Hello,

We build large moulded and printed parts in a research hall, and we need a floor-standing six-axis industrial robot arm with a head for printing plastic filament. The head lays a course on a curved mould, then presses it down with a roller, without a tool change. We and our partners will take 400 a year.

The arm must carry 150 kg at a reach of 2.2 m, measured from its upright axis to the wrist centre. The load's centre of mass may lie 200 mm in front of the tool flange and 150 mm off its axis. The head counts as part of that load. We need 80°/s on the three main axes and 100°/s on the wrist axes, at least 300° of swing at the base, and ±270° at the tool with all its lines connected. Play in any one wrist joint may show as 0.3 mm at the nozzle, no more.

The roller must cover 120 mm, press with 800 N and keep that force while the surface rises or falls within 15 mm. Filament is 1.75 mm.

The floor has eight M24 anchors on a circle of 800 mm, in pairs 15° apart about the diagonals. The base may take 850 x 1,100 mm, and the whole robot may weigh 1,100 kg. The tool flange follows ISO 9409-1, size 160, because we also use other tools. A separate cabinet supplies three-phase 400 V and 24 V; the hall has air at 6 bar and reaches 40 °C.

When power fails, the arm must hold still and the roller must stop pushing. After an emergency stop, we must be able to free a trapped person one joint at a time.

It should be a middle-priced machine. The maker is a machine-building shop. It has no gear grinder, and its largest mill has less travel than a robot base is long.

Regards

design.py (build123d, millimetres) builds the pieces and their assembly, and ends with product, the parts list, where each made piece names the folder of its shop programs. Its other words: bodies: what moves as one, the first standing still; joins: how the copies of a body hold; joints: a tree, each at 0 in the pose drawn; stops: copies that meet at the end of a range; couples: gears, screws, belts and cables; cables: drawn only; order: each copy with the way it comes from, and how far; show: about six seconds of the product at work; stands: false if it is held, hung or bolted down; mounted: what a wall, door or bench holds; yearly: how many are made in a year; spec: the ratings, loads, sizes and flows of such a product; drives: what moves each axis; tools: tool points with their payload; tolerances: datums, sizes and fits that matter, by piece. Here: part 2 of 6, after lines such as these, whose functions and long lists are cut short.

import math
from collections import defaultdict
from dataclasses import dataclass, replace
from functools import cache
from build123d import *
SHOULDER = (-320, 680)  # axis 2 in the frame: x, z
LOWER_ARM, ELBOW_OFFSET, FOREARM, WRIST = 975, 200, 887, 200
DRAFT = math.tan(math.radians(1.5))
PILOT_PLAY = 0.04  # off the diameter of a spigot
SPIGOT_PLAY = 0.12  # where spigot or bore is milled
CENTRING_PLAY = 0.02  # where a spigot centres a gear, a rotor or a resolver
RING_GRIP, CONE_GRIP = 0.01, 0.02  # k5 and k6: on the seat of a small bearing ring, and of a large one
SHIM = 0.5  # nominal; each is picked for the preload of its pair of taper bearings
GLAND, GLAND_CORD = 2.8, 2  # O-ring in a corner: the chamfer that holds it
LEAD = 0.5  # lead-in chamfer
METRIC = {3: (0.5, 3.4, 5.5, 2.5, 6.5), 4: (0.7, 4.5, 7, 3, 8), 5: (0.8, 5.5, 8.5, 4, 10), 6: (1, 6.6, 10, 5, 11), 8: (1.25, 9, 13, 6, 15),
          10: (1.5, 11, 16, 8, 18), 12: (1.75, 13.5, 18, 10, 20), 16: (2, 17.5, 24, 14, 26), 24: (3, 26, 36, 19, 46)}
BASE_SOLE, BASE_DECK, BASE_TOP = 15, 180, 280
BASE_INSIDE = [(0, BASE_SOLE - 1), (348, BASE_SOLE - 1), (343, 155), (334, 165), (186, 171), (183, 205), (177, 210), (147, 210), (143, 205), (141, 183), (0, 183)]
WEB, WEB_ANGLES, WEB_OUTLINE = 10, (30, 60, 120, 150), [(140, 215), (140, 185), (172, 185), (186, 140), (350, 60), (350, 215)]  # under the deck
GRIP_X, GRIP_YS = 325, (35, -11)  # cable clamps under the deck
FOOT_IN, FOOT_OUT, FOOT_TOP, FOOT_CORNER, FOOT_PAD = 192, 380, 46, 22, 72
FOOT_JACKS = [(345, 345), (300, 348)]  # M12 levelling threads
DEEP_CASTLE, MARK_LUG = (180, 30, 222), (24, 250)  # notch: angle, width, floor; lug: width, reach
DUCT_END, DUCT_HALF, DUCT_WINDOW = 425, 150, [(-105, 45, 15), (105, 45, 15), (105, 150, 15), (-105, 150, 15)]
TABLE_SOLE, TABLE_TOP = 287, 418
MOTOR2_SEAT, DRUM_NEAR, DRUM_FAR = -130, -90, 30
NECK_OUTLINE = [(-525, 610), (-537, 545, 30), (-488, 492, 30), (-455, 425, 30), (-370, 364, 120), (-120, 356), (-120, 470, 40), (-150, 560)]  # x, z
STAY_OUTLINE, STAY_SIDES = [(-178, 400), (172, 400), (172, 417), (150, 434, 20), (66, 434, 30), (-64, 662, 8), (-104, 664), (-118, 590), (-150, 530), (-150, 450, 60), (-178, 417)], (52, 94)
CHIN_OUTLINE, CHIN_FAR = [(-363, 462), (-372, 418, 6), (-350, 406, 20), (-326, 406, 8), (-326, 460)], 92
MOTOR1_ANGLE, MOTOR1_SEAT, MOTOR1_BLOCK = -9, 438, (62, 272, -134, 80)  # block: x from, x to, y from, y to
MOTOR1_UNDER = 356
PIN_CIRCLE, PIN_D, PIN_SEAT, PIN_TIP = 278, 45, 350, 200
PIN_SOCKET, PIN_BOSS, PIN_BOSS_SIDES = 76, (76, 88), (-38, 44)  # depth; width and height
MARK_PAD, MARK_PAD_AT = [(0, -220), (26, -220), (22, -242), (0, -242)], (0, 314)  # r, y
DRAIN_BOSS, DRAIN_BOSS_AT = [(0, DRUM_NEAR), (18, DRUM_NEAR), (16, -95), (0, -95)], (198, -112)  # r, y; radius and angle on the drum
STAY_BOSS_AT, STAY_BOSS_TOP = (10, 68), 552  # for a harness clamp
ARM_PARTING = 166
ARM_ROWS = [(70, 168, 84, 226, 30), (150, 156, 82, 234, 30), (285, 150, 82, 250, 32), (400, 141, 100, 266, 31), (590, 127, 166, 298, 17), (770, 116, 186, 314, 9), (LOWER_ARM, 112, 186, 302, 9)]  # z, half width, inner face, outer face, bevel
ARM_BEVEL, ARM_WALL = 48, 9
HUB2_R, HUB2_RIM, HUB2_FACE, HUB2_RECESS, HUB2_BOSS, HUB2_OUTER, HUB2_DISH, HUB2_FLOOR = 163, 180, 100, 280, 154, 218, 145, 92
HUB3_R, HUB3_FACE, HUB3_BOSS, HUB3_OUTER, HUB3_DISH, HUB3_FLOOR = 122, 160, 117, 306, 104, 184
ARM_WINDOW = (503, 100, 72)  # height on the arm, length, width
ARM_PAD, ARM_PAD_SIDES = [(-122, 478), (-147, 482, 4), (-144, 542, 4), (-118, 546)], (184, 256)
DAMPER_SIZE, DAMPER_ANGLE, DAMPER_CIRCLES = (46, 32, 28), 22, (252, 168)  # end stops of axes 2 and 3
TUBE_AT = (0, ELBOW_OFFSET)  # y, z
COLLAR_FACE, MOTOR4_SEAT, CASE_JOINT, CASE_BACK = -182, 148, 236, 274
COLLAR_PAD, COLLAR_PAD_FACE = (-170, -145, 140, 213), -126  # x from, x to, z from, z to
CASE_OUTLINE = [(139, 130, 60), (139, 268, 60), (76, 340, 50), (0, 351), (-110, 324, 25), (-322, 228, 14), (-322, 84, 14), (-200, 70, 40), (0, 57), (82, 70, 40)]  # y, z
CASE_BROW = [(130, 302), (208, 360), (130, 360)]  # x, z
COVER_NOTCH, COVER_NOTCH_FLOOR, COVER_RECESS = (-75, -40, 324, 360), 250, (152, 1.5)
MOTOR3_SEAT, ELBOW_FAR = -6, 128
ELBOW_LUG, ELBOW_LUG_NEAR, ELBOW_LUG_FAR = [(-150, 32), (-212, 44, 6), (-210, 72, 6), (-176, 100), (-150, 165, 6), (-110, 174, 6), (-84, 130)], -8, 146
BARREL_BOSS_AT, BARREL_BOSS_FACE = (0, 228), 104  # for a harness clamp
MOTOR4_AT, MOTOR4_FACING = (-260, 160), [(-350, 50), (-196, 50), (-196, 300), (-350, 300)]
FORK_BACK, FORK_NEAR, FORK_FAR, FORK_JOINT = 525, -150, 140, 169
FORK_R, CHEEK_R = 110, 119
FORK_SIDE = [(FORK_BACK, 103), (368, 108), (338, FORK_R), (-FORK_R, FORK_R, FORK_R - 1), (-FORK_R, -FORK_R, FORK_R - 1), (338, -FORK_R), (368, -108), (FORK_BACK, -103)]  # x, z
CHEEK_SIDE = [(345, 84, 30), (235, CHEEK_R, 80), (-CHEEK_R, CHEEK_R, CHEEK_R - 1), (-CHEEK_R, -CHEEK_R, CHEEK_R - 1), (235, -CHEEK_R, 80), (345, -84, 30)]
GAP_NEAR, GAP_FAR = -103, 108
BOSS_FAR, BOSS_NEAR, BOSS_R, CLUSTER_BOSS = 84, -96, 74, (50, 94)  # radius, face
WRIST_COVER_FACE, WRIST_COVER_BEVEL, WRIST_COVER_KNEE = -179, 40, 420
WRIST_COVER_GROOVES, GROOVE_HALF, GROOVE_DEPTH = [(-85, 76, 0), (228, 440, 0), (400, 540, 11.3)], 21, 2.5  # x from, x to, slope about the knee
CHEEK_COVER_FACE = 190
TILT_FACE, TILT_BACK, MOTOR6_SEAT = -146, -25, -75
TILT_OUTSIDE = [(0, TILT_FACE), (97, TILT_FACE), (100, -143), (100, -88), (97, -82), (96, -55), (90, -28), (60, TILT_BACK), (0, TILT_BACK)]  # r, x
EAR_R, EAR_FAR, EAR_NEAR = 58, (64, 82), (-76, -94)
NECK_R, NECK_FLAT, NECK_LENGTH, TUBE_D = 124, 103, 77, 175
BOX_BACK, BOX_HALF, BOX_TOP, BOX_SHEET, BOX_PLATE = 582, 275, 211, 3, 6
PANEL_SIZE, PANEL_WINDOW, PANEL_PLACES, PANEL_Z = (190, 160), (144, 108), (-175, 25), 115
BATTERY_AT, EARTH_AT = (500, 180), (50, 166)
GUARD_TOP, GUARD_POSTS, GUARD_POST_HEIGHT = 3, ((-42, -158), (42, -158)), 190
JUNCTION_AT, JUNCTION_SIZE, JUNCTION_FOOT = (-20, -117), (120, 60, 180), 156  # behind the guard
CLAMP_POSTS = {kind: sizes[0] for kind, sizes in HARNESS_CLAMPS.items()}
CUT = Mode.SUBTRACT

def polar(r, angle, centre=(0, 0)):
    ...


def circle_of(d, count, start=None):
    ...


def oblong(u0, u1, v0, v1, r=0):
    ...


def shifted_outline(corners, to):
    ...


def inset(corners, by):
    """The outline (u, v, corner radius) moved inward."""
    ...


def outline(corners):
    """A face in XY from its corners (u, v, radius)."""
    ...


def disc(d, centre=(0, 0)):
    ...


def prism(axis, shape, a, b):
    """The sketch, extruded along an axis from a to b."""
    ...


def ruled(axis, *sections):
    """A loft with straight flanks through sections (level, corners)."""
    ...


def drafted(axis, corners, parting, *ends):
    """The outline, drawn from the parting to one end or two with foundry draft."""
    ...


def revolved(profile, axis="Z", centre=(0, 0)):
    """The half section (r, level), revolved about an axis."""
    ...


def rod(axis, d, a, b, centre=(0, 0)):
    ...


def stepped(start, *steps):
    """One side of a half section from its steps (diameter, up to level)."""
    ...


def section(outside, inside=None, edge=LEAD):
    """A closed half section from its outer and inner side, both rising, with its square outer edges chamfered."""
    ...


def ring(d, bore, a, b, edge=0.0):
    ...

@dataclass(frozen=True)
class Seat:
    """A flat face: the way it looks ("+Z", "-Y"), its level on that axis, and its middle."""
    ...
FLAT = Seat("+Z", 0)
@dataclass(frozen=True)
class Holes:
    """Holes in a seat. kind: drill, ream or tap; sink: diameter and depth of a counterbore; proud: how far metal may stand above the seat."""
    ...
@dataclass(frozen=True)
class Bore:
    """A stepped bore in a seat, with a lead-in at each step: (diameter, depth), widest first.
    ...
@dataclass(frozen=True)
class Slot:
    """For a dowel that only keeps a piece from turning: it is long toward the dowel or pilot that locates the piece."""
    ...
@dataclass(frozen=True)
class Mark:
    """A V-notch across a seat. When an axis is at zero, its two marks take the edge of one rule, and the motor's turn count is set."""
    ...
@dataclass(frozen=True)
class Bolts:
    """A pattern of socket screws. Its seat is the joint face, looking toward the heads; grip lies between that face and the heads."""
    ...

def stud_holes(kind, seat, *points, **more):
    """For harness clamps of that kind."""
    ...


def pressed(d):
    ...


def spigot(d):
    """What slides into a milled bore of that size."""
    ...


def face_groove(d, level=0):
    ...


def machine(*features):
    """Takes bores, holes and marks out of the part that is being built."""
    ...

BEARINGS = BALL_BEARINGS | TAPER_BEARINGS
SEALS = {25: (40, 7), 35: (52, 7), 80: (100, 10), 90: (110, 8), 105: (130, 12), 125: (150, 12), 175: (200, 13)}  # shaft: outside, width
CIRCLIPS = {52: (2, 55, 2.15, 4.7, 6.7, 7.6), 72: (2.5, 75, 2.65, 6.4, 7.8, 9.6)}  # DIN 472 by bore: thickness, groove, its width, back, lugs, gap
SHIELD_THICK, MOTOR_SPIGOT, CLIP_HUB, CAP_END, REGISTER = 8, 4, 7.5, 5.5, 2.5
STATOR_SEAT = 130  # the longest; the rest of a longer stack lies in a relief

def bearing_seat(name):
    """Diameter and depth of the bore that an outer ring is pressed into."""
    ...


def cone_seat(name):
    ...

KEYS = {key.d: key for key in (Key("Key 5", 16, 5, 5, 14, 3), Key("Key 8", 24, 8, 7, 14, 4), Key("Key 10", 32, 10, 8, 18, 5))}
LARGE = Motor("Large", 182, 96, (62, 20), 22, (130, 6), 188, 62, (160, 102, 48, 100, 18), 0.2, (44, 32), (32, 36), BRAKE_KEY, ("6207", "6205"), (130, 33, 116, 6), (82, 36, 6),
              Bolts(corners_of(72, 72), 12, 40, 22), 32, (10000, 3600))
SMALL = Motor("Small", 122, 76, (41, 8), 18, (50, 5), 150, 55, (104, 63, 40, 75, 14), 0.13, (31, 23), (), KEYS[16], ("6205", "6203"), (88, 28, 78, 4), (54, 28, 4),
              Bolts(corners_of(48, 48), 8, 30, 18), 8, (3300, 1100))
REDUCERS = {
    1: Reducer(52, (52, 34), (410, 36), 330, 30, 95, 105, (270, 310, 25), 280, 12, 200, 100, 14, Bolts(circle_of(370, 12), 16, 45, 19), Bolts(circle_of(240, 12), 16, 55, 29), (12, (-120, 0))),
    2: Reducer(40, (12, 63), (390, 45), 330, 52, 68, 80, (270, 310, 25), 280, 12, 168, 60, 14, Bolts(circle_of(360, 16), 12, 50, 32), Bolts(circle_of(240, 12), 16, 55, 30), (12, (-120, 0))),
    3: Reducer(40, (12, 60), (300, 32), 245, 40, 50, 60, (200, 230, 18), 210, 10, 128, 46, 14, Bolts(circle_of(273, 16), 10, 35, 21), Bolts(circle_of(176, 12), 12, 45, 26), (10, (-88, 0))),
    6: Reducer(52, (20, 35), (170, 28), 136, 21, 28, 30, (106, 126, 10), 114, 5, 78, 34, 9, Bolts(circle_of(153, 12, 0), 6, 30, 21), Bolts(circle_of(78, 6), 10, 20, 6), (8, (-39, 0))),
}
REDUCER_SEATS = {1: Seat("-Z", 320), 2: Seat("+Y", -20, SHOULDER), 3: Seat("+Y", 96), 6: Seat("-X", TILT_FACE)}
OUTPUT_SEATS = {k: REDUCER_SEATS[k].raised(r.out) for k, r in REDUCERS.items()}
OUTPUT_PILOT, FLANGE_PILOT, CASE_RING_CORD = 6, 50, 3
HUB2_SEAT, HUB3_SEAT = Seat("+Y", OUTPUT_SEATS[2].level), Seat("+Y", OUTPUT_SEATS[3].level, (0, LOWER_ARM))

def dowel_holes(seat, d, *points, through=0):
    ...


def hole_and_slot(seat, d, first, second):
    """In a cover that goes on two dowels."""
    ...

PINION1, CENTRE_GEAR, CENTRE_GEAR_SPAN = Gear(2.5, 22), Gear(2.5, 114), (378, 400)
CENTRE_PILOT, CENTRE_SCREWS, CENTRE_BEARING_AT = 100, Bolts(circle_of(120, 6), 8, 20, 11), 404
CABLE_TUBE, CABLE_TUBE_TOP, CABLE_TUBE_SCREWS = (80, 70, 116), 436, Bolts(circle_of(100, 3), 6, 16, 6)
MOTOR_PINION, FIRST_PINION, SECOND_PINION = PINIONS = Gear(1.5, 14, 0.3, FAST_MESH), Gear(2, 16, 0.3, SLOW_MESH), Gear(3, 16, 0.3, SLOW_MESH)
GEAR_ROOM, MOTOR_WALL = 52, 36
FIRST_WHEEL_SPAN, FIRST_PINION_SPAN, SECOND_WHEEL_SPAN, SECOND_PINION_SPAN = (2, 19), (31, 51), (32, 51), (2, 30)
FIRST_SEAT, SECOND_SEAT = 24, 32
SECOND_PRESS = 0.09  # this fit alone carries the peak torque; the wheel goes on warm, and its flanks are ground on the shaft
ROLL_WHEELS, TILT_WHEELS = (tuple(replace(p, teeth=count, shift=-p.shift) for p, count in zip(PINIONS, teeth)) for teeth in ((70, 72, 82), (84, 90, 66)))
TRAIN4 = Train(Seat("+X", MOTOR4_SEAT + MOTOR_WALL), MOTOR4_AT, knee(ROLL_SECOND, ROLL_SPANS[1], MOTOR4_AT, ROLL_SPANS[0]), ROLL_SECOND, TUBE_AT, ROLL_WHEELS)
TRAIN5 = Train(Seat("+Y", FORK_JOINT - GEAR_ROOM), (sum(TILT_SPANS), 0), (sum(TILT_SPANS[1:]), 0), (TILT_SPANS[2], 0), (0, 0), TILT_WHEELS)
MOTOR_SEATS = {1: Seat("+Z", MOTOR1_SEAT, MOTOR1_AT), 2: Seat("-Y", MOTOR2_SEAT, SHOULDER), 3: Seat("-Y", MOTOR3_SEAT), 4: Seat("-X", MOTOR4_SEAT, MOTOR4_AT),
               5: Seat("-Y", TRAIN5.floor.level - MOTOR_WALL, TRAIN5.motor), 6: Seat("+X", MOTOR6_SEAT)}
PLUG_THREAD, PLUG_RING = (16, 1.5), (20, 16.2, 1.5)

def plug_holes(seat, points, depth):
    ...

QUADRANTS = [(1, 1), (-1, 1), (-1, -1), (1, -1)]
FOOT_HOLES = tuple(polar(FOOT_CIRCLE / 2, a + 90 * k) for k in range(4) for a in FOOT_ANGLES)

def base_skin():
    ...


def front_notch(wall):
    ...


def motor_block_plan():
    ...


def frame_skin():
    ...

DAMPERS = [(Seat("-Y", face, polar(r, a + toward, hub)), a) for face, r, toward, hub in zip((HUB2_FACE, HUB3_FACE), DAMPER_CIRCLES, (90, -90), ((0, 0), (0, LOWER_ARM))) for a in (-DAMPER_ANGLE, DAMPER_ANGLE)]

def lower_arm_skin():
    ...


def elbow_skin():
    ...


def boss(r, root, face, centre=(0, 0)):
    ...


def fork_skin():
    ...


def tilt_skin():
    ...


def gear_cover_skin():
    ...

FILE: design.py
@cache
def cheek_cover_skin():
    return ruled("Y", (FORK_JOINT, CHEEK_SIDE), (FORK_JOINT + 6, inset(CHEEK_SIDE, 0.3)), (CHEEK_COVER_FACE, inset(CHEEK_SIDE, 24)))


def wrist_cover_body(wall=0):
    rim = inset(FORK_SIDE, 2.4 * wall)
    slope = [(-200, 0), (-200, WRIST_COVER_FACE + wall - 5), (WRIST_COVER_KNEE - 25, WRIST_COVER_FACE + wall - 5), (FORK_BACK + 5, FORK_NEAR + wall - 7), (FORK_BACK + 5, 0)]
    crown = [(FORK_BACK - 2.4 * wall - 2, *c[1:]) if k in (0, 7) else c for k, c in enumerate(inset(FORK_SIDE, WRIST_COVER_BEVEL + wall / 2))]
    body = ruled("Y", (FORK_NEAR + wall, rim), (FORK_NEAR - 7, inset(rim, 0.4)), (WRIST_COVER_FACE + wall, crown))
    return (body & prism("Z", slope, -200, 200)).solid()


@cache
def wrist_cover_skin():
    with BuildPart() as skin:
        add(wrist_cover_body())
        for x0, x1, slope in WRIST_COVER_GROOVES:
            plan = oblong(x0, x1, -GROOVE_HALF, GROOVE_HALF, 3)
            groove = ruled("Y", (WRIST_COVER_FACE + GROOVE_DEPTH, plan), (WRIST_COVER_FACE - 1, inset(plan, -3)))
            add(groove.rotate(Axis((WRIST_COVER_KNEE, WRIST_COVER_FACE, 0), (0, 0, 1)), slope), mode=CUT)
    return skin.part


# ================================================================ base
BOX_SCREWS, DUCT_SEAT = Bolts(((-126, 40), (126, 40), (-126, 155), (126, 155)), 8, 16, BOX_SHEET), Seat("+X", DUCT_END)
BASE_CEILING = Seat("-Z", OUTPUT_SEATS[1].level - REDUCERS[1].carrier_bolts.grip)
BASE_WELL = OUTPUT_SEATS[1].level + OUTPUT_PILOT
BASE_BORE = Bore(Seat("+Z", BASE_WELL), ((REDUCERS[1].output, OUTPUT_PILOT), (CABLE_TUBE[0], BASE_WELL - BASE_CEILING.level + 2)))
BASE_FACING = Bore(BASE_CEILING.raised(4), ((276, 4),), 0)
BASE_GLAND, BASE_RING_D = Bore(BASE_CEILING, ((CABLE_TUBE[0], 8),), GLAND), 215  # O-rings keep the oil of axis 1 off the tube and the screws
BASE_DRAIN = plug_holes(BASE_CEILING, ((0, 80),), BASE_WELL - BASE_CEILING.level)  # a hose leads the oil to a valve in the skirt
DRAIN_OUTLET = Holes(Seat("+Y", 356), ((0, 70),), PLUG_THREAD[0], 11, "tap", fine=PLUG_THREAD[1])
BASE_MARK = Mark(Seat("+Z", BASE_TOP), ((0, -MARK_LUG[1] - 8), (0, -160)))
EARTH_SCREW = Bolts((EARTH_AT,), 6, 16, BOX_SHEET + 1.5)
BASE_GRIPS = stud_holes("Short", Seat("-Z", PANEL_Z + CLAMP_POSTS["Short"]), *[(GRIP_X, y) for y in GRIP_YS])
DUCT_HOLES = [BOX_SCREWS.tapped(DUCT_SEAT), EARTH_SCREW.tapped(DUCT_SEAT)]
BASE_HOLES = [
    REDUCERS[1].carrier_bolts.clear(OUTPUT_SEATS[1]),
    Slot(OUTPUT_SEATS[1].flipped(), *REDUCERS[1].dowel),
    CABLE_TUBE_SCREWS.tapped(BASE_CEILING),
    BASE_DRAIN,
]
FOOT_DRILLING = [
    Holes(Seat("+Z", FOOT_TOP), FOOT_HOLES, METRIC[24][1], FOOT_TOP, sink=(METRIC[24][4], 2)),
    Holes(Seat("+Z", FOOT_TOP), tuple((a * u, b * v) for a, b in QUADRANTS for u, v in FOOT_JACKS), 12, FOOT_TOP - BASE_SOLE, "tap"),
]


@cache
def base_room():
    """The hollow under the deck and the cable duct to the rear box"""
    with BuildPart() as room:
        add(revolved(BASE_INSIDE))
        add(front_notch(10), mode=CUT)
        add([prism("X", DUCT_WINDOW, 250, DUCT_END + 10), prism("X", oblong(14 - DUCT_HALF, DUCT_HALF - 14, BASE_SOLE + 9, BASE_DECK - 16, 8), 250, DUCT_END - 26)])
        add([prism("Y", WEB_OUTLINE, -WEB / 2, WEB / 2).rotate(Axis.Z, side * a) for a in WEB_ANGLES for side in (1, -1)], mode=CUT)
        add([rod("Z", 16, BASE_GRIPS.seat.level, BASE_DECK, p) for p in BASE_GRIPS.points], mode=CUT)
    return room.part


def base_well():
    r = REDUCERS[1].body / 2 + 4
    return revolved([(0, BASE_WELL), (r - 3, BASE_WELL), (r, BASE_WELL + 3), (r + 2, BASE_TOP + 1), (0, BASE_TOP + 1)])


def make_base():
    with BuildPart() as base:
        add(base_skin())
        add([base_room(), base_well(), face_groove(BASE_RING_D, OUTPUT_SEATS[1].level)], mode=CUT)
        machine(BASE_BORE, BASE_FACING, BASE_GLAND, BASE_GRIPS, BASE_MARK, DRAIN_OUTLET, *BASE_HOLES, *DUCT_HOLES, *FOOT_DRILLING)
    return base.part


# ================================================================ frame
PIN_SCREW, PIN_SCREW_SEAT = Bolts(((-PIN_CIRCLE, PIN_SEAT + PIN_SOCKET - 10),), 8, 25, 0), Seat("+Y", PIN_BOSS_SIDES[1])  # its tip keeps the stop pin in
FRAME_BORES = {
    "reducer 1": Bore(Seat("-Z", TABLE_SOLE), ((REDUCERS[1].flange[0] + 2, REDUCER_SEATS[1].level - TABLE_SOLE), (REDUCERS[1].body, REDUCER_SEATS[1].level + REDUCERS[1].back + 2 - TABLE_SOLE)), fine=1, ramp=True),
    "centre": Bore(Seat("-Z", CENTRE_BEARING_AT), ((BEARINGS["61818"][1] + CENTRING_PLAY, BEARINGS["61818"][2]), (SEALS[80][0], 25), (CABLE_TUBE[0] + 4, 36)), fine=0),
    "reducer 2": Bore(Seat("+Y", DRUM_FAR, SHOULDER), ((REDUCERS[2].flange[0] + 2, DRUM_FAR - REDUCER_SEATS[2].level), (REDUCERS[2].body, DRUM_FAR - REDUCER_SEATS[2].level + 26)), fine=1, ramp=True),
    "motor 1": Bore(MOTOR_SEATS[1], ((LARGE.pilot[0], LARGE.pilot[1] + 0.5), (PINION1.tip + 8, MOTOR1_SEAT - CENTRE_GEAR_SPAN[0] + 4)), fine=0),
    "motor 2": Bore(MOTOR_SEATS[2], ((LARGE.pilot[0], 40),), fine=0),
    "stop pin": Bore(Seat("-Z", PIN_SEAT, (-PIN_CIRCLE, 0)), ((PIN_D + SPIGOT_PLAY, PIN_SOCKET),)),
}
NECK_FLOOR, STAY_POCKET = -50, [(-132, 446, 12), (26, 446, 12), (-76, 630, 6), (-94, 630, 6), (-103, 586), (-132, 527)]
MOTOR1_FACING = inset(motor_block_plan(), -4)
FRAME_PLUGS = plug_holes(MOTOR_SEATS[2], (polar(140, 0), polar(140, -25)), 40)
FRAME_DRAIN = plug_holes(Seat("-Y", DRAIN_BOSS[-1][1], SHOULDER), (polar(*DRAIN_BOSS_AT),), 20)
FRAME_GRIP = stud_holes("Short", Seat("+Z", STAY_BOSS_TOP), STAY_BOSS_AT)
FRAME_MARKS = [Mark(Seat("-Y", MARK_PAD[-1][1], MARK_PAD_AT), ((0, 30), (0, -30))), Mark(Seat("+Y", DRUM_FAR, SHOULDER), ((0, 188), (0, 232)))]
TABLE_PLUGS = plug_holes(Seat("+Z", TABLE_TOP), ((20, 125),), 16)
JUNCTION_SCREWS = Bolts(((-71, 0), (71, 0)), 5, 10, 4)
GUARD_POST_SEATS = Holes(Seat("+Z", TABLE_TOP), GUARD_POSTS, 8, 15, "tap", False)
FRAME_HOLES = [
    REDUCERS[1].case_bolts.tapped(REDUCER_SEATS[1]),
    REDUCERS[2].case_bolts.tapped(REDUCER_SEATS[2]),
    LARGE.mount.tapped(MOTOR_SEATS[1]),
    LARGE.mount.tapped(MOTOR_SEATS[2]),
    PIN_SCREW.tapped(PIN_SCREW_SEAT, PIN_BOSS_SIDES[1] - PIN_D // 2),
    Holes(Seat("-Y", DRUM_NEAR + 2), ((-297, 395), (-203, 392), (-168, 480)), 16, 24, "tap", False, sink=(24, 2)),  # for the fork-lift pockets
    FRAME_PLUGS,
    FRAME_DRAIN,
    TABLE_PLUGS,
    FRAME_GRIP,
    GUARD_POST_SEATS,
    Holes(Seat("+Z", TABLE_TOP, JUNCTION_AT), JUNCTION_SCREWS.points, 5, 8, "tap", False),
]


@cache
def frame_rooms():
    """The oil rooms of axes 1 and 2"""
    seat, r = REDUCER_SEATS[2].level, REDUCERS[2].body / 2
    gear = CENTRE_GEAR.tip / 2 + 4
    floor = seat - REDUCERS[2].pocket - 2
    table = [(0, 340), (gear + 8, 340), (gear + 8, 360), (gear + 14, 366), (174, 366), (180, 372), (180, 382), (174, 392), (gear + 6, CENTRE_BEARING_AT), (0, CENTRE_BEARING_AT)]
    drum = [(0, seat - 22), (r - 4, seat - 22), (r + 3, seat - 27), (r + 3, seat - 33), (r + 7, seat - 36), (r + 41, seat - 36), (r + 45, seat - 40), (r + 44, seat - 55), (r + 40, seat - 59),
            (r - 3, seat - 60), (r - 7, seat - 65), (r - 9, floor - 15), (r - 13, floor - 19), (122, floor - 19), (116, floor), (0, floor)]
    x0, x1, y0, y1 = MOTOR1_BLOCK
    bosses = [rod("Z", 22, 392, TABLE_TOP, p) for p in GUARD_POSTS] + [rod("Z", 18, CENTRE_BEARING_AT - 2, TABLE_TOP, (JUNCTION_AT[0] + u, JUNCTION_AT[1])) for u, _ in JUNCTION_SCREWS.points]
    return [revolved(table) + prism("Z", oblong(x0, x1 - 16, y0 + 14, y1 - 14, 30), MOTOR1_UNDER + 16, CENTRE_BEARING_AT) - bosses, revolved(drum, "Y", SHOULDER)]


def frame_pockets():
    """On the side toward the lower arm"""
    with BuildPart() as pockets:
        add(prism("Y", inset(NECK_OUTLINE, 15), NECK_FLOOR, DRUM_FAR - 4))
        add([rod("Y", 446, -100, 100, SHOULDER), rod("Z", 412, 300, TABLE_TOP), prism("Y", inset(CHIN_OUTLINE, -0.5), DRUM_FAR - 22, 100)], mode=CUT)
        add(prism("Y", oblong(-PIN_CIRCLE - PIN_BOSS[0] / 2, -PIN_CIRCLE + PIN_BOSS[0] / 2, TABLE_SOLE, SHOULDER[1]), -100, 100), mode=CUT)
    return [*pockets.solids(), drafted("Y", STAY_POCKET, STAY_SIDES[1] + 1, STAY_SIDES[0] + 12)]


def make_frame():
    with BuildPart() as frame:
        add(frame_skin())
        add(frame_rooms() + frame_pockets(), mode=CUT)
        add(prism("Z", MOTOR1_FACING, MOTOR1_SEAT, MOTOR1_SEAT + 20), mode=CUT)
        machine(*FRAME_BORES.values(), *FRAME_HOLES, *FRAME_MARKS)
    return frame.part


# ================================================================ lower arm
DAMPER_SCREWS = Bolts(((-11, 0), (11, 0)), 6, 30, 20)
ARM_PORTS = [(oblong(-45, 45, 140, 205, 18), 120, 200), (oblong(-42, 42, 234, 290, 18), 820, 900)]  # cable ways
ARM_PAD_ROOM = [(-110, 482), (-136, 491, 4), (-134, 533, 4), (-110, 542)]  # x, z: the wall is no thicker behind the pad

HUB2_ROOM = [(0, HUB2_FLOOR - 20), (88, HUB2_FLOOR - 20), (100, HUB2_FLOOR), (HUB2_DISH - 6, HUB2_FLOOR), (HUB2_DISH + 8, HUB2_FACE + 8), (HUB2_RIM - 16, HUB2_FACE + 9), (HUB2_RIM - 12, HUB2_FACE + 14),
             (HUB2_RIM - 12, ARM_PARTING - 6), (HUB2_DISH + 2, ARM_PARTING + 12), (HUB2_DISH + 4, HUB2_OUTER + 50), (0, HUB2_OUTER + 50)]  # r, y
HUB3_ROOM = [(0, HUB3_FLOOR - 17), (62, HUB3_FLOOR - 17), (72, HUB3_FLOOR), (HUB3_DISH - 4, HUB3_FLOOR), (HUB3_DISH + 2, HUB3_FLOOR + 6), (HUB3_DISH + 5, HUB3_OUTER + 40), (0, HUB3_OUTER + 40)]
ARM_CLAMP_HOLES = [stud_holes("Long", Seat("+Y", HUB2_FLOOR), (0, 120)), stud_holes("Long", Seat("+Y", HUB3_FLOOR), (0, LOWER_ARM - 86))]
ARM_MARKS = [Mark(Seat("-Y", face - DAMPER_SIZE[2] + 2, (0, z)), ((0, -24), (0, 24))) for face, z in ((HUB2_FACE, 243), (HUB3_FACE, 810))]  # on the bars between the dampers
GATE_FLAT = 2 - HUB2_RIM  # where the runner is milled off
ARM_BORES = [Bore(HUB2_SEAT.flipped().raised(OUTPUT_PILOT), ((REDUCERS[2].output, OUTPUT_PILOT),)), Bore(HUB3_SEAT.flipped().raised(OUTPUT_PILOT), ((REDUCERS[3].output, OUTPUT_PILOT),))]


def damper_screws(angle):
    return replace(DAMPER_SCREWS, points=tuple(polar(u, angle) for u, _ in DAMPER_SCREWS.points))


ARM_HOLES = [
    REDUCERS[2].carrier_bolts.clear(HUB2_SEAT, HUB2_FLOOR - HUB2_SEAT.level),
    REDUCERS[3].carrier_bolts.clear(HUB3_SEAT, HUB3_FLOOR - HUB3_SEAT.level),
    Slot(HUB2_SEAT.flipped(), *REDUCERS[2].dowel),
    Slot(HUB3_SEAT.flipped(), *REDUCERS[3].dowel),
    *[damper_screws(angle).tapped(seat) for seat, angle in DAMPERS],
]


def arm_window():
    z, length, width = ARM_WINDOW
    return oblong(-width / 2, width / 2, z - length / 2, z + length / 2, width / 2 - 1)


@cache
def lower_arm_room():
    """The hollow of the arm and the dishes of its hubs"""
    rows = [(110, 158, HUB2_FACE + 2, 216, 20), (200, 152, HUB2_FACE + 2, 237, 20), (290, 148, HUB2_FACE + 2, 250, 20), *ARM_ROWS[3:6], (900, 113, 186, 306, 9)]
    inside = lambda half, inner, outer, bevel: [(half - ARM_BEVEL, inner + ARM_WALL, 10), (half - ARM_WALL - 1, inner + bevel + ARM_WALL, 8), (half - ARM_WALL - 2, outer - ARM_WALL, 14)]
    sections = [(z, inside(*row) + [(-c[0], *c[1:]) for c in inside(*row)[::-1]]) for z, *row in rows]
    with BuildPart() as room:
        add(ruled("Z", *sections))
        add([rod("Y", 2 * (HUB2_DISH + 14), 60, 300), rod("Y", 2 * (HUB3_DISH + 15), 60, 300, (0, LOWER_ARM))], mode=CUT)
        add([rod("Y", DAMPER_SIZE[0] - 6, seat.level, seat.level + 22, seat.centre) for seat, _ in DAMPERS[:2]], mode=CUT)
        add([prism("Z", *port) for port in ARM_PORTS])
        add(prism("Y", ARM_PAD_ROOM, ARM_PAD_SIDES[0] + ARM_WALL, ARM_PAD_SIDES[1] - ARM_WALL))
        add([revolved(HUB2_ROOM, "Y"), revolved(HUB3_ROOM, "Y", (0, LOWER_ARM))])
        add(drafted("Y", arm_window(), ARM_PARTING + 20, 90))
    return room.part


def make_lower_arm():
    with BuildPart() as arm:
        add(lower_arm_skin())
        add(lower_arm_room(), mode=CUT)
        split(bisect_by=Plane.XY.offset(GATE_FLAT))
        machine(*ARM_BORES, *ARM_HOLES, *ARM_CLAMP_HOLES, *ARM_MARKS)
    return arm.part


# ================================================================ elbow housing and its gear cover
FRONT_BEARING_AT, BARREL_ROOM = COLLAR_FACE + 16, 152
CASE_SEAT, CASE_ROOM = Seat("+X", CASE_JOINT), inset(CASE_OUTLINE, 25)
CASE_SCREWS = Bolts(((-306, 216), (-306, 100), (-215, 259), (-122, 305), (0, 339), (68, 325), (124, 266), (124, 134), (76, 85), (-100, 80), (-242, 89)), 6, 40, 30)
CASE_DOWELS = ((-306, 160), (-74, 320))
ELBOW_BORES = {
    "front": Bore(Seat("-X", COLLAR_FACE, TUBE_AT), ((SEALS[175][0], 14), (bearing_seat("32928")[0], FRONT_BEARING_AT - COLLAR_FACE + BEARINGS["32928"][2])), fine=1),
    "rear": Bore(replace(TRAIN4.floor, centre=TUBE_AT), (bearing_seat("32924"),), fine=0),
    "motor 4": Bore(replace(TRAIN4.floor, centre=MOTOR4_AT), ((SMALL.pilot[0], MOTOR_WALL + 1),), fine=0),
    "reducer 3": Bore(Seat("+Y", ELBOW_FAR), ((REDUCERS[3].flange[0] + 2, ELBOW_FAR - REDUCER_SEATS[3].level), (REDUCERS[3].body, ELBOW_FAR - REDUCER_SEATS[3].level + 24)), fine=1, ramp=True),
    "motor 3": Bore(MOTOR_SEATS[3], ((LARGE.pilot[0], 40),), fine=0),
}
ELBOW_CLEARING = Bore(Seat("+Y", ELBOW_LUG_FAR), ((REDUCERS[3].flange[0] + 6, ELBOW_LUG_FAR - ELBOW_FAR),), 0)
ELBOW_PLUGS = plug_holes(Seat("-Y", -3), (polar(136, -132), polar(110, -5)), 36)
ELBOW_MARKS = [Mark(Seat("+Y", ELBOW_FAR), ((0, -143), (0, -170))), Mark(Seat("-Y", COLLAR_PAD_FACE), ((COLLAR_PAD[0] - 8, ELBOW_OFFSET), (COLLAR_PAD[1] + 8, ELBOW_OFFSET)))]
# The tall clamp stands in the sector that the lower arm never sweeps
LUG_GRIP, NEAR_GRIP = stud_holes("Tall", Seat("+Y", ELBOW_LUG_FAR), (-154, 112)), stud_holes("Short", Seat("-Y", ELBOW_LUG_NEAR), (-152, 50))
BARREL_GRIP = stud_holes("Short", Seat("+Y", BARREL_BOSS_FACE), BARREL_BOSS_AT)
ELBOW_HOLES = [
    REDUCERS[3].case_bolts.tapped(REDUCER_SEATS[3]),
    LARGE.mount.tapped(MOTOR_SEATS[3]),
    SMALL.mount.tapped(MOTOR_SEATS[4]),
    CASE_SCREWS.tapped(CASE_SEAT),
    dowel_holes(CASE_SEAT, 6, *CASE_DOWELS),
    ELBOW_PLUGS,
    LUG_GRIP,
    NEAR_GRIP,
    BARREL_GRIP,
]


@cache
def elbow_rooms():
    """The oil rooms of axes 4 and 3"""
    seat, r = REDUCER_SEATS[3].level, REDUCERS[3].body / 2
    barrel = revolved([(0, COLLAR_FACE - 10), (88, COLLAR_FACE - 10), (88, -110), (BARREL_ROOM / 2, -70), (BARREL_ROOM / 2, CASE_JOINT), (0, CASE_JOINT)], "X", TUBE_AT)
    with BuildPart() as room:
        add(prism("X", CASE_ROOM, MOTOR4_SEAT + 10, CASE_JOINT + 10))
        add(prism("Y", inset(CASE_BROW, -10), -330, 150), mode=CUT)
        add([rod("X", d, MOTOR4_SEAT, TRAIN4.floor.level, at) for d, at in ((196, TUBE_AT), (70, TRAIN4.second), (70, TRAIN4.first), (156, MOTOR4_AT))], mode=CUT)
        add([barrel, rod("X", 166, -80, 135, (0, ELBOW_OFFSET + 7.5)), prism("X", TRAIN4.room(), TRAIN4.floor.level, CASE_JOINT + 10)])
    return [room.part,
            revolved([(0, seat - 22), (r - 4, seat - 22), (r + 2, seat - 25), (r + 2, seat - 44), (r - 1, seat - REDUCERS[3].pocket), (r - 12, 30), (0, 30)], "Y")
            + (revolved([(100, 40), (122, 26), (124, 12), (146, 12), (151, 17), (150, 60), (145, 65), (100, 65)], "Y") - rod("X", 200, -200, 200, TUBE_AT))]


def elbow_pocket():
    """In the stop lug"""
    with BuildPart() as pocket:
        add(prism("Y", inset(ELBOW_LUG, 13), 8, ELBOW_LUG_FAR + 1))
        add([rod("Y", 322, 0, 200), rod("X", 224, -250, 0, TUBE_AT), rod("Y", 24, 0, 200, *LUG_GRIP.points)], mode=CUT)
    return pocket.part


def make_elbow_housing():
    with BuildPart() as housing:
        add(elbow_skin())
        add([*elbow_rooms(), elbow_pocket()], mode=CUT)
        machine(ELBOW_CLEARING, *ELBOW_BORES.values(), *TRAIN4.bearing_bores(TRAIN4.floor), *ELBOW_HOLES, *ELBOW_MARKS)
    return housing.part


GEAR_COVER_BORES = [Bore(Seat("-X", CASE_JOINT, TUBE_AT), ((SEALS[125][0], 32), (128, CASE_BACK - CASE_JOINT + 1))), Bore(Seat("+X", CASE_BACK, TUBE_AT), (COVER_RECESS,), 0),
                    *TRAIN4.bearing_bores(CASE_SEAT.flipped())]
GEAR_COVER_PLUGS = plug_holes(Seat("+X", CASE_BACK), ((-120, 256), (-150, 146)), CASE_BACK - CASE_JOINT)
COVER_CLAMP_ANGLE = 38
COVER_GRIP = stud_holes("Short", Seat("+X", CASE_BACK), polar(100, COVER_CLAMP_ANGLE, TUBE_AT))
GEAR_COVER_HOLES = [COVER_GRIP, CASE_SCREWS.clear(CASE_SEAT, CASE_BACK - CASE_JOINT), *hole_and_slot(CASE_SEAT.flipped(), 6, *CASE_DOWELS), GEAR_COVER_PLUGS]
GEAR_COVER_POCKET = [(-292, 110, 8), (-240, 106, 8), (-240, 170, 14), (-186, 186, 8), (-186, 248, 8), (-292, 204, 8)]


def gear_cover_room():
    return drafted("X", GEAR_COVER_POCKET, CASE_JOINT - 6, CASE_BACK - 9)


def make_gear_cover():
    with BuildPart() as cover:
        add(gear_cover_skin())
        add(gear_cover_room(), mode=CUT)
        machine(*GEAR_COVER_BORES, *GEAR_COVER_HOLES)
    return cover.part


# ================================================================ wrist fork and its covers
NECK_SEAT, NECK_PILOT = Seat("+X", FORK_BACK), 184
NECK_SCREWS = Bolts(tuple(polar(108, a + b) for a in (0, 180) for b in (-45, -15, 15, 45)), 12, 50, 30)
CHEEK_SEAT, WRIST_COVER_SEAT = Seat("+Y", FORK_JOINT), Seat("-Y", FORK_NEAR)
CHEEK_SCREWS = Bolts((*[polar(112, a) for a in range(100, 261, 40)], *[(x, s * z) for x, z in ((62, 106), (186, 104), (268, 88), (326, 56)) for s in (1, -1)]), 6, 16, 6)
CHEEK_DOWELS, CHEEK_ROOM = ((226, 101), (226, -101)), inset(CHEEK_SIDE, 27)
WRIST_COVER_SCREWS = Bolts((*[polar(102, a) for a in (120, 180, 240)], *[(x, s * z) for x, z in ((110, 102), (300, 102), (490, 96)) for s in (1, -1)]), 5, 12, 4)
FORK_BAY = [(174, 0, 6), (201, 33, 10), (272, 94, 10), (500, 94, 12), (500, -94, 12), (272, -94, 10), (201, -33, 10)]
FORK_WELL, FORK_RIM, NEAR_FLOOR, NEAR_BEARING, NEAR_SEAL, TRUNNION_FLANGE = oblong(364, 500, -86, 86, 14), 16, -114, -129, -143, 105
CHEEK_RIB, CHEEK_RIB_FILLET, CHEEK_RIB_ZS, CHEEK_BRIDGE = 14, 4, range(-60, 61, 30), 236  # under the wrist cover; the bridge ends before motor 5
BRIDGE_POCKET = [(178, 7, 4), (222, 7, 4), (222, 53, 4)]  # x, z: on each side of the middle rib
FORK_BORES = {
    "far": Bore(TRAIN5.floor, (bearing_seat("32918"), (SEALS[90][0], TRAIN5.floor.level - BOSS_FAR + 1)), fine=0),
    "motor 5": Bore(replace(TRAIN5.floor, centre=TRAIN5.motor), ((SMALL.pilot[0], MOTOR_WALL + 1),), fine=0),
    "near": Bore(Seat("-Y", NEAR_SEAL), ((SEALS[TRUNNION_FLANGE][0], 13), (bearing_seat("32918")[0], NEAR_BEARING - NEAR_SEAL + BEARINGS["32918"][2]), (SEALS[90][0], BOSS_NEAR - NEAR_SEAL + 1)), fine=1),
    "neck": Bore(NECK_SEAT, ((NECK_PILOT, 5), (140, 27))),
}
FORK_GRIP = stud_holes("Long", Seat("-Y", FORK_FAR - 23), (470, 0))
FORK_MARK = Mark(Seat("-X", -FORK_R), ((FORK_NEAR - 8, 0), (GAP_NEAR + 8, 0)))
FORK_HOLES = [
    NECK_SCREWS.tapped(NECK_SEAT, 25),
    SMALL.mount.tapped(MOTOR_SEATS[5]),
    CHEEK_SCREWS.tapped(CHEEK_SEAT),
    dowel_holes(CHEEK_SEAT, 6, *CHEEK_DOWELS),
    WRIST_COVER_SCREWS.tapped(WRIST_COVER_SEAT),
]


def cheek_ribs():
    """From the near bearing's boss to a bridge over the tip of the bay: they keep the cheek square under the thrust of the taper bearings"""
    foot, crest = CHEEK_RIB / 2 + CHEEK_RIB_FILLET + 1, CHEEK_RIB / 2 - (NEAR_FLOOR - NEAR_SEAL) * DRAFT
    flank = [(GAP_NEAR, foot), (NEAR_FLOOR, foot), (NEAR_FLOOR, CHEEK_RIB / 2, CHEEK_RIB_FILLET), (NEAR_SEAL, crest)]
    rib = flank + [(y, -z, *r) for y, z, *r in flank[::-1]]
    with BuildPart() as ribs:
        add(prism("Y", inset(FORK_BAY, -CHEEK_RIB), GAP_NEAR, NEAR_SEAL))
        add([prism("X", shifted_outline(rib, (0, z)), 0, FORK_BACK) for z in CHEEK_RIB_ZS])
        split(bisect_by=Plane.YZ.offset(CHEEK_BRIDGE), keep=Keep.BOTTOM)
        add([drafted("Y", [(x, side * z, r) for x, z, r in BRIDGE_POCKET], NEAR_SEAL, NEAR_FLOOR) for side in (1, -1)], mode=CUT)
    return ribs.part


@cache
def fork_rooms():
    """The motor bay with the cable way in the near cheek, and the gear room in the far one"""
    mouth = [(min(c[0], 500), *c[1:]) for c in inset(FORK_SIDE, FORK_RIM)]
    with BuildPart() as bay:
        add(prism("Y", mouth, FORK_NEAR - 10, NEAR_FLOOR))
        add(boss(BOSS_R - 2, NEAR_FLOOR + 1, NEAR_SEAL), mode=CUT)
        add(prism("Y", FORK_BAY, FORK_NEAR + 20, MOTOR_SEATS[5].level))
        add(cheek_ribs(), mode=CUT)
        add(prism("Y", FORK_WELL, 0, FORK_FAR - 13))
        add(boss(9, FORK_FAR - 12, FORK_GRIP.seat.level, *FORK_GRIP.points), mode=CUT)
        add([prism("Y", oblong(276, 380, 63 * side, 92 * side, 6), 0, TRAIN5.floor.level - 10) for side in (1, -1)])
    return [bay.part, prism("Y", (TRAIN5.room() + outline(CHEEK_ROOM)).face(), TRAIN5.floor.level, FORK_JOINT + 10)]


def make_wrist_fork():
    with BuildPart() as fork:
        add(fork_skin())
        add(fork_rooms(), mode=CUT)
        machine(*FORK_BORES.values(), *TRAIN5.bearing_bores(TRAIN5.floor), *FORK_HOLES, FORK_GRIP, FORK_MARK)
    return fork.part


CHEEK_COVER_PLUGS = plug_holes(Seat("+Y", CHEEK_COVER_FACE), ((20, 70), (20, -70)), CHEEK_COVER_FACE - FORK_JOINT)
CHEEK_COVER_HOLES = [CHEEK_SCREWS.clear(CHEEK_SEAT, CHEEK_COVER_FACE - FORK_JOINT), *hole_and_slot(CHEEK_SEAT.flipped(), 6, *CHEEK_DOWELS), CHEEK_COVER_PLUGS]


def make_cheek_cover():
    with BuildPart() as cover:
        add(cheek_cover_skin())
        machine(*TRAIN5.bearing_bores(CHEEK_SEAT.flipped()), *CHEEK_COVER_HOLES)
    return cover.part


WRIST_COVER_WALL, WRIST_COVER_HOLES = 6.5, WRIST_COVER_SCREWS.clear(WRIST_COVER_SEAT, 18)


def make_wrist_cover():
    with BuildPart() as cover:
        add(wrist_cover_skin())
        add(wrist_cover_body(WRIST_COVER_WALL), mode=CUT)
        machine(WRIST_COVER_HOLES)
    return cover.part


# ================================================================ tilt housing
TRUNNION_D, EAR_PILOT, EAR_FACING, TRUNNION_BORE = 90, 3, 184, 44
FAR_EAR, NEAR_EAR = Seat("+Y", EAR_FAR[1] - EAR_PILOT), Seat("-Y", EAR_NEAR[1] + EAR_PILOT)
FAR_EAR_SCREWS, FAR_EAR_DOWELS = Bolts(tuple(polar(32, a) for a in (45, 90, 135, 225, 270, 315)), 10, 60, 46), circle_of(64, 2, 0)
NEAR_EAR_SCREWS = Bolts(tuple(polar(34, side * a) for a in (40, 100, 160) for side in (1, -1)), 8, 60, 46)
EAR_CHANNEL = (7, 24)  # depth and width: the plug of motor 6 passes between ear and motor
TILT_PLUGS = plug_holes(Seat("-Z", -97), ((-117.5, -25), (-117.5, 25)), 38)  # axis 4 turns them up to fill and vent reducer 6, and down to drain it
TILT_GRIP = stud_holes("Small", Seat("-Z", -95), (-66, 0), sink=(15, 0), proud=2)
TILT_MARK = Mark(Seat("-Y", -TILT_OUTSIDE[2][0]), ((TILT_FACE - 8, 0), (-84, 0)))  # for axes 5 and 6
TILT_BORES = [
    Bore(REDUCER_SEATS[6], ((REDUCERS[6].body, REDUCERS[6].pocket), (SMALL.pilot[0], MOTOR6_SEAT - TILT_FACE + 1)), fine=0, ramp=True),
    Bore(Seat("+Y", 101), ((EAR_FACING, 101 - EAR_FAR[1]),), 0),
    Bore(Seat("-Y", -101), ((EAR_FACING, 101 + EAR_NEAR[1]),), 0),
    Bore(FAR_EAR.raised(EAR_PILOT), ((cone_seat("32918") + CENTRING_PLAY, EAR_PILOT),), fine=0),
    Bore(NEAR_EAR.raised(EAR_PILOT), ((cone_seat("32918") + CENTRING_PLAY, EAR_PILOT), (TRUNNION_BORE, 19)), fine=0),
]
TILT_HOLES = [
    REDUCERS[6].case_bolts.tapped(REDUCER_SEATS[6]),
    SMALL.mount.tapped(MOTOR_SEATS[6]),
    FAR_EAR_SCREWS.tapped(FAR_EAR, 15),
    dowel_holes(FAR_EAR, 10, *FAR_EAR_DOWELS, through=15),
    NEAR_EAR_SCREWS.tapped(NEAR_EAR, 27),
    TILT_PLUGS,
    TILT_GRIP,
]


MOTOR6_PAD = oblong(-55, 55, -55, 55, 8)


def tilt_room(stock=0):
    """Motor 6 lies in it; beside the near ear it is wider for the cable."""
    with BuildPart() as room:
        add([prism("X", oblong(-64, 64, -64, 64, 13), MOTOR6_SEAT - 2, EAR_R + 10), prism("X", oblong(EAR_NEAR[0], EAR_FAR[0], -70, 70), TILT_BACK, EAR_R + 10)])
        add(prism("X", oblong(EAR_NEAR[0] - EAR_CHANNEL[0], 0, -EAR_CHANNEL[1] / 2, EAR_CHANNEL[1] / 2, 5), 0, EAR_R + 10))
        add(prism("X", MOTOR6_PAD, MOTOR6_SEAT - 2, MOTOR6_SEAT + stock), mode=CUT)
    return room.part


def make_tilt_housing():
    with BuildPart() as housing:
        add(tilt_skin())
        add(tilt_room(), mode=CUT)
        machine(*TILT_BORES, *TILT_HOLES, TILT_MARK)
    return housing.part


# ================================================================ shafts, gears and other turned pieces, each along z
def turned(profile, *features):
    with BuildPart() as piece:
        with BuildSketch(Plane.XZ):
            Polygon(*profile, align=None)
        revolve(axis=Axis.Z)
        machine(*features)
    return piece.part


def cut_teeth(gear, span):
    extrude(Plane.XY.offset(span[0]) * (disc(gear.tip + 2) - gear.face()), span[1] - span[0], dir=(0, 0, 1), mode=CUT)


def cut_keyseat(key, at):
    with BuildSketch(Plane.YZ.offset(key.d / 2 - key.depth), mode=Mode.PRIVATE) as seat:
        with Locations((0, at)):
            SlotOverall(key.length, key.width, rotation=90)
    extrude(seat.sketch, key.depth + 1, mode=CUT)


def keyway_top(d):
    return d / 2 + KEYS[d].height - KEYS[d].depth + 0.3


def cut_keyway(d, span):
    add(prism("Z", oblong(0, keyway_top(d), -KEYS[d].width / 2, KEYS[d].width / 2), *span), mode=CUT)


CABLE_TUBE_SECTION = section(stepped(-CABLE_TUBE_SCREWS.grip, (CABLE_TUBE[2], 0), (spigot(CABLE_TUBE[0]), CABLE_TUBE_TOP - BASE_CEILING.level)),
                             stepped(-CABLE_TUBE_SCREWS.grip, (CABLE_TUBE[1], CABLE_TUBE_TOP - BASE_CEILING.level)), 1)
CABLE_TUBE_HOLES = CABLE_TUBE_SCREWS.clear(Seat("-Z", 0))


def make_cable_tube():
    return turned(CABLE_TUBE_SECTION, CABLE_TUBE_HOLES)


PIN_GROOVE = PIN_SCREW.points[0][1] - PIN_SEAT
STOP_PIN_SECTION = section(stepped(PIN_TIP - PIN_SEAT, (PIN_D - 5, -82)) + stepped(-76, (PIN_D, PIN_GROOVE - 4.2), (PIN_D - 8, PIN_GROOVE + 4.05), (PIN_D - 2, PIN_SOCKET)), edge=1)


def make_stop_pin():
    return turned(STOP_PIN_SECTION)


CENTRE_GEAR_WIDTH = CENTRE_GEAR_SPAN[1] - CENTRE_GEAR_SPAN[0]
CENTRE_GEAR_SECTION = section(stepped(0, (CENTRE_GEAR.tip, CENTRE_GEAR_WIDTH)), stepped(0, (CENTRE_PILOT, CENTRE_SCREWS.grip), (256, CENTRE_GEAR_WIDTH)))
CENTRE_GEAR_HOLES = CENTRE_SCREWS.clear(Seat("+Z", 0))


def make_centre_gear():
    with BuildPart() as gear:
        add(turned(CENTRE_GEAR_SECTION, CENTRE_GEAR_HOLES))
        cut_teeth(CENTRE_GEAR, (0, CENTRE_GEAR_WIDTH))
    return gear.part


PINION1_LENGTH = MOTOR1_SEAT + LARGE.nose_root - CENTRE_GEAR_SPAN[0]
PINION1_SECTION = section(stepped(0, (PINION1.tip, CENTRE_GEAR_WIDTH + 2), (48, PINION1_LENGTH)), stepped(0, (LARGE.nose[0], PINION1_LENGTH)))


def make_turntable_pinion():
    with BuildPart() as pinion:
        add(turned(PINION1_SECTION))
        cut_teeth(PINION1, (0, CENTRE_GEAR_WIDTH + 2))
        cut_keyway(LARGE.nose[0], (0, PINION1_LENGTH))
    return pinion.part


CLUSTER_BORE, JOURNAL_LENGTH = BEARINGS["30204"][0], 14
JOURNAL = CLUSTER_BORE + RING_GRIP
FIRST_SHAFT_SECTION = section(stepped(-JOURNAL_LENGTH, (JOURNAL, 0), (pressed(FIRST_SEAT), FIRST_WHEEL_SPAN[1]), (27.5, FIRST_PINION_SPAN[0]), (FIRST_PINION.tip, FIRST_PINION_SPAN[1]), (26, GEAR_ROOM), (JOURNAL, GEAR_ROOM + JOURNAL_LENGTH)))
SECOND_SHAFT_SECTION = section(stepped(-JOURNAL_LENGTH, (JOURNAL, 0), (28, SECOND_PINION_SPAN[0]), (SECOND_PINION.tip, SECOND_PINION_SPAN[1]), (40, SECOND_WHEEL_SPAN[0]), (SECOND_SEAT + SECOND_PRESS, GEAR_ROOM), (JOURNAL, GEAR_ROOM + JOURNAL_LENGTH)))
FIRST_KEY_AT, SECOND_KEY_AT = 10, 42


def make_first_pinion_shaft():
    with BuildPart() as shaft:
        add(turned(FIRST_SHAFT_SECTION))
        cut_teeth(FIRST_PINION, FIRST_PINION_SPAN)
        cut_keyseat(KEYS[FIRST_SEAT], FIRST_KEY_AT)
    return shaft.part


def make_second_pinion_shaft():
    with BuildPart() as shaft:
        add(turned(SECOND_SHAFT_SECTION))
        cut_teeth(SECOND_PINION, SECOND_PINION_SPAN)
        cut_keyseat(KEYS[SECOND_SEAT], SECOND_KEY_AT)
    return shaft.part


def keyed_wheel(gear, bore, span):
    with BuildPart() as wheel:
        add(turned(ring(gear.tip, bore, *span, LEAD)))
        cut_keyway(bore, span)
        cut_teeth(gear, span)
    return wheel.part


def make_first_roll_wheel():
    return keyed_wheel(ROLL_WHEELS[0], FIRST_SEAT, FIRST_WHEEL_SPAN)


def make_second_roll_wheel():
    return keyed_wheel(ROLL_WHEELS[1], SECOND_SEAT, SECOND_WHEEL_SPAN)


def make_first_tilt_wheel():
    return keyed_wheel(TILT_WHEELS[0], FIRST_SEAT, FIRST_WHEEL_SPAN)


def make_second_tilt_wheel():
    return keyed_wheel(TILT_WHEELS[1], SECOND_SEAT, SECOND_WHEEL_SPAN)


# The tube and its wheel: z = 0 on the floor of the gear case.
TUBE_FRONT, TUBE_SHOULDER, TUBE_END = FORK_BACK + NECK_LENGTH - FOREARM - TRAIN4.floor.level, FRONT_BEARING_AT - TRAIN4.floor.level, 8
TUBE_BORE, TUBE_MOUTH = 80, 110
TUBE_FRONT_SCREWS, TUBE_REAR_SCREWS = Bolts(circle_of(148, 10), 10, 35, 21), Bolts(circle_of(100, 10), 8, 30, 16)
TUBE_FRONT_DOWEL, TUBE_REAR_DOWEL = (74, 0), (50, 0)
TUBE_SECTION = section(stepped(TUBE_FRONT, (TUBE_D, TUBE_SHOULDER), (cone_seat("32928"), TUBE_SHOULDER + 34), (122, -34), (cone_seat("32924"), TUBE_END - GLAND)) + [(cone_seat("32924") / 2 - GLAND, TUBE_END)],
                       stepped(TUBE_FRONT, (TUBE_MOUTH, TUBE_FRONT + 105), (TUBE_BORE, TUBE_END)), 1)
TUBE_HOLES = [TUBE_FRONT_SCREWS.tapped(Seat("-Z", TUBE_FRONT)), TUBE_REAR_SCREWS.tapped(Seat("+Z", TUBE_END)), dowel_holes(Seat("-Z", TUBE_FRONT), 10, TUBE_FRONT_DOWEL), dowel_holes(Seat("+Z", TUBE_END), 8, TUBE_REAR_DOWEL)]
ROLL_HUB_END = CASE_BACK - TRAIN4.floor.level - 1
ROLL_WHEEL_SECTION = section(stepped(SHIM, (136, SECOND_PINION_SPAN[0]), (ROLL_WHEELS[2].tip, SECOND_PINION_SPAN[1]), (125, ROLL_HUB_END)),
                             stepped(SHIM, (BEARINGS["32924"][0] + PILOT_PLAY, TUBE_END), (TUBE_BORE, TUBE_END + TUBE_REAR_SCREWS.grip), (115, ROLL_HUB_END)))
ROLL_WHEEL_HOLES = [replace(TUBE_REAR_SCREWS.clear(Seat("+Z", TUBE_END)), seat=Seat("-Z", TUBE_END)), dowel_holes(Seat("-Z", TUBE_END), 8, TUBE_REAR_DOWEL, through=TUBE_REAR_SCREWS.grip)]


def make_arm_tube():
    return turned(TUBE_SECTION, *TUBE_HOLES)


def make_roll_output_wheel():
    with BuildPart() as wheel:
        add(turned(ROLL_WHEEL_SECTION, *ROLL_WHEEL_HOLES))
        cut_teeth(ROLL_WHEELS[2], SECOND_PINION_SPAN)
    return wheel.part


NECK_SECTION = section([*stepped(-4, (NECK_PILOT - SPIGOT_PLAY, 0), (2 * NECK_R, 50)), (TUBE_D / 2, NECK_LENGTH), *stepped(NECK_LENGTH, (TUBE_MOUTH - SPIGOT_PLAY, NECK_LENGTH + 5))],
                       stepped(-4, (170, NECK_LENGTH - TUBE_FRONT_SCREWS.grip), (96, NECK_LENGTH + 5)))
NECK_HOLES = [NECK_SCREWS.clear(Seat("+Z", 0), 72), TUBE_FRONT_SCREWS.clear(Seat("-Z", NECK_LENGTH)), dowel_holes(Seat("+Z", NECK_LENGTH), 10, TUBE_FRONT_DOWEL)]
NECK_MARK = Mark(Seat("-X", -NECK_R), ((0, -8), (0, 60)))


def make_wrist_neck():
    with BuildPart() as neck:
        add(turned(NECK_SECTION, *NECK_HOLES, NECK_MARK))
        Box(3 * NECK_R, 2 * NECK_FLAT, 3 * NECK_LENGTH, mode=Mode.INTERSECT)
    return neck.part


TILT_WHEEL_END, END_CAP = FAR_EAR.level - TRAIN5.floor.level, (85, 10)  # the cap keeps the oil off the screws

TILT_WHEEL_SECTION = section(stepped(TILT_WHEEL_END, (cone_seat("32918"), 0), (104, SECOND_PINION_SPAN[0]), (TILT_WHEELS[2].tip, SECOND_PINION_SPAN[1])),
                             stepped(TILT_WHEEL_END, (40, TILT_WHEEL_END + FAR_EAR_SCREWS.grip), (END_CAP[0], SECOND_PINION_SPAN[1])))
TILT_WHEEL_HOLES = [replace(FAR_EAR_SCREWS.clear(Seat("+Z", TILT_WHEEL_END)), seat=Seat("-Z", TILT_WHEEL_END)), dowel_holes(Seat("-Z", TILT_WHEEL_END), 10, *FAR_EAR_DOWELS)]


def make_tilt_output_wheel():
    with BuildPart() as wheel:
        add(turned(TILT_WHEEL_SECTION, *TILT_WHEEL_HOLES))
        cut_teeth(TILT_WHEELS[2], SECOND_PINION_SPAN)
    return wheel.part


# Its bearing is packed with grease, between one lip seal on the journal and one on the flange.
TRUNNION_LENGTH = NEAR_EAR.level - NEAR_SEAL
TRUNNION_SECTION = section(stepped(0, (cone_seat("32918"), NEAR_EAR.level - NEAR_BEARING + SHIM), (TRUNNION_FLANGE, TRUNNION_LENGTH)), stepped(0, (TRUNNION_BORE, NEAR_EAR_SCREWS.grip), (86, TRUNNION_LENGTH)), 1)
TRUNNION_HOLES = replace(NEAR_EAR_SCREWS.clear(FLAT), seat=FLAT.flipped())


def make_hollow_trunnion():
    return turned(TRUNNION_SECTION, TRUNNION_HOLES)


# Tool face to ISO 9409-1-160-11-M12, on z = 0.
FLANGE_THICK, FLANGE_D, TOOL_CIRCLE, TOOL_RECESS = WRIST + OUTPUT_SEATS[6].level, 200, 160, (100, 8)
TOOL_DOWEL, *TOOL_THREADS = circle_of(TOOL_CIRCLE, 12, 30)
FLANGE_SECTION = section([(92, -FLANGE_THICK), (94, -16), (FLANGE_D / 2, -13), (FLANGE_D / 2, 0)], stepped(-FLANGE_THICK, (FLANGE_PILOT, -TOOL_RECESS[1]), (TOOL_RECESS[0], 0)), 1)
FLANGE_MARK = Mark(Seat("-X", -FLANGE_D / 2), ((0, 8), (0, -20)))
FLANGE_HOLES = [
    Holes(Seat("+Z", 0), tuple(TOOL_THREADS), 12, FLANGE_THICK, "tap"),
    dowel_holes(Seat("+Z", 0), 12, TOOL_DOWEL),
    REDUCERS[6].carrier_bolts.clear(Seat("+Z", -FLANGE_THICK), FLANGE_THICK - TOOL_RECESS[1]),
    Slot(Seat("+Z", -TOOL_RECESS[1]), *REDUCERS[6].dowel, through=FLANGE_THICK - TOOL_RECESS[1]),
]


def make_tool_flange():
    return turned(FLANGE_SECTION, *FLANGE_HOLES, FLANGE_MARK)


# ================================================================ motors
def flange_steps(m):
    """The hub with the circlip, and the spigot for the housing: diameter, to, from."""
    top = m.plate + MOTOR_SPIGOT
    return (m.front[1] + 12, top + CLIP_HUB, top), (m.stator[0] - CENTRING_PLAY, top, m.plate)


def motor_flange_features(m):
    """The front bearing locates the rotor, between a shoulder and a circlip."""
    top, (_, groove, width, *_), depth = flange_steps(m)[0][1], CIRCLIPS[m.front[1]], CLIP_HUB + m.front[2]
    steps = (bearing_seat(m.bearings[0])[0], depth), (SEALS[m.front[0]][0], depth + 9), (m.front[0] + 3, top + m.pilot[1] + 1)
    return [Bore(Seat("+Z", top), steps, fine=0, groove=(groove, CLIP_HUB - width, CLIP_HUB)), m.flange_screws.clear(Seat("-Z", m.plate), m.plate), m.mount.clear(Seat("+Z", 0))]


def motor_flange(m):
    with BuildPart() as flange:
        extrude(outline(m.plate_outline), m.plate)
        add(revolved(section(stepped(-m.pilot[1], (m.pilot[0] - CENTRING_PLAY, 1)))))
        add([revolved(section(stepped(root - 1, (d, end)))) for d, end, root in flange_steps(m)])
        add(face_groove(m.ring_d), mode=CUT)
        machine(*motor_flange_features(m))
    return flange.part


def stator_relief(m):
    """Diameter, from, to."""
    return m.stator[0] + 0.4, m.stator[2] + STATOR_SEAT - 2, m.stator_stop


def motor_housing_section(m):
    end, (d, _, start, stack, _) = m.body - SHIELD_THICK, m.stator
    bores = stepped(m.plate, (d, start - 6)) + stepped(start, (d - m.shrink, start + min(stack, STATOR_SEAT)), (d - 4, end - MOTOR_SPIGOT - 1), (d, end))
    return section(stepped(m.plate, (round(1.42 * m.size), end)), bores)


def motor_housing_holes(m):
    return [m.flange_screws.tapped(Seat("-Z", m.plate)), m.cap_screws.tapped(Seat("+Z", m.body - SHIELD_THICK))]


def motor_housing(m):
    with BuildPart() as housing:
        with BuildSketch(Plane.XY.offset(m.plate)):
            add(outline(m.profile))
        extrude(amount=m.body - m.plate)
        add(revolved(motor_housing_section(m)), mode=Mode.INTERSECT)
        if m.stator[3] > STATOR_SEAT:
            add(rod("Z", *stator_relief(m)), mode=CUT)
        machine(*motor_housing_holes(m))
    return housing.part


def shield_steps(m):
    """Its hub and its spigot: diameter, from, to."""
    return (m.rear[1] + 14, m.rear_at - m.body, -SHIELD_THICK - MOTOR_SPIGOT), (m.stator[0] - CENTRING_PLAY, -SHIELD_THICK - MOTOR_SPIGOT, -SHIELD_THICK)
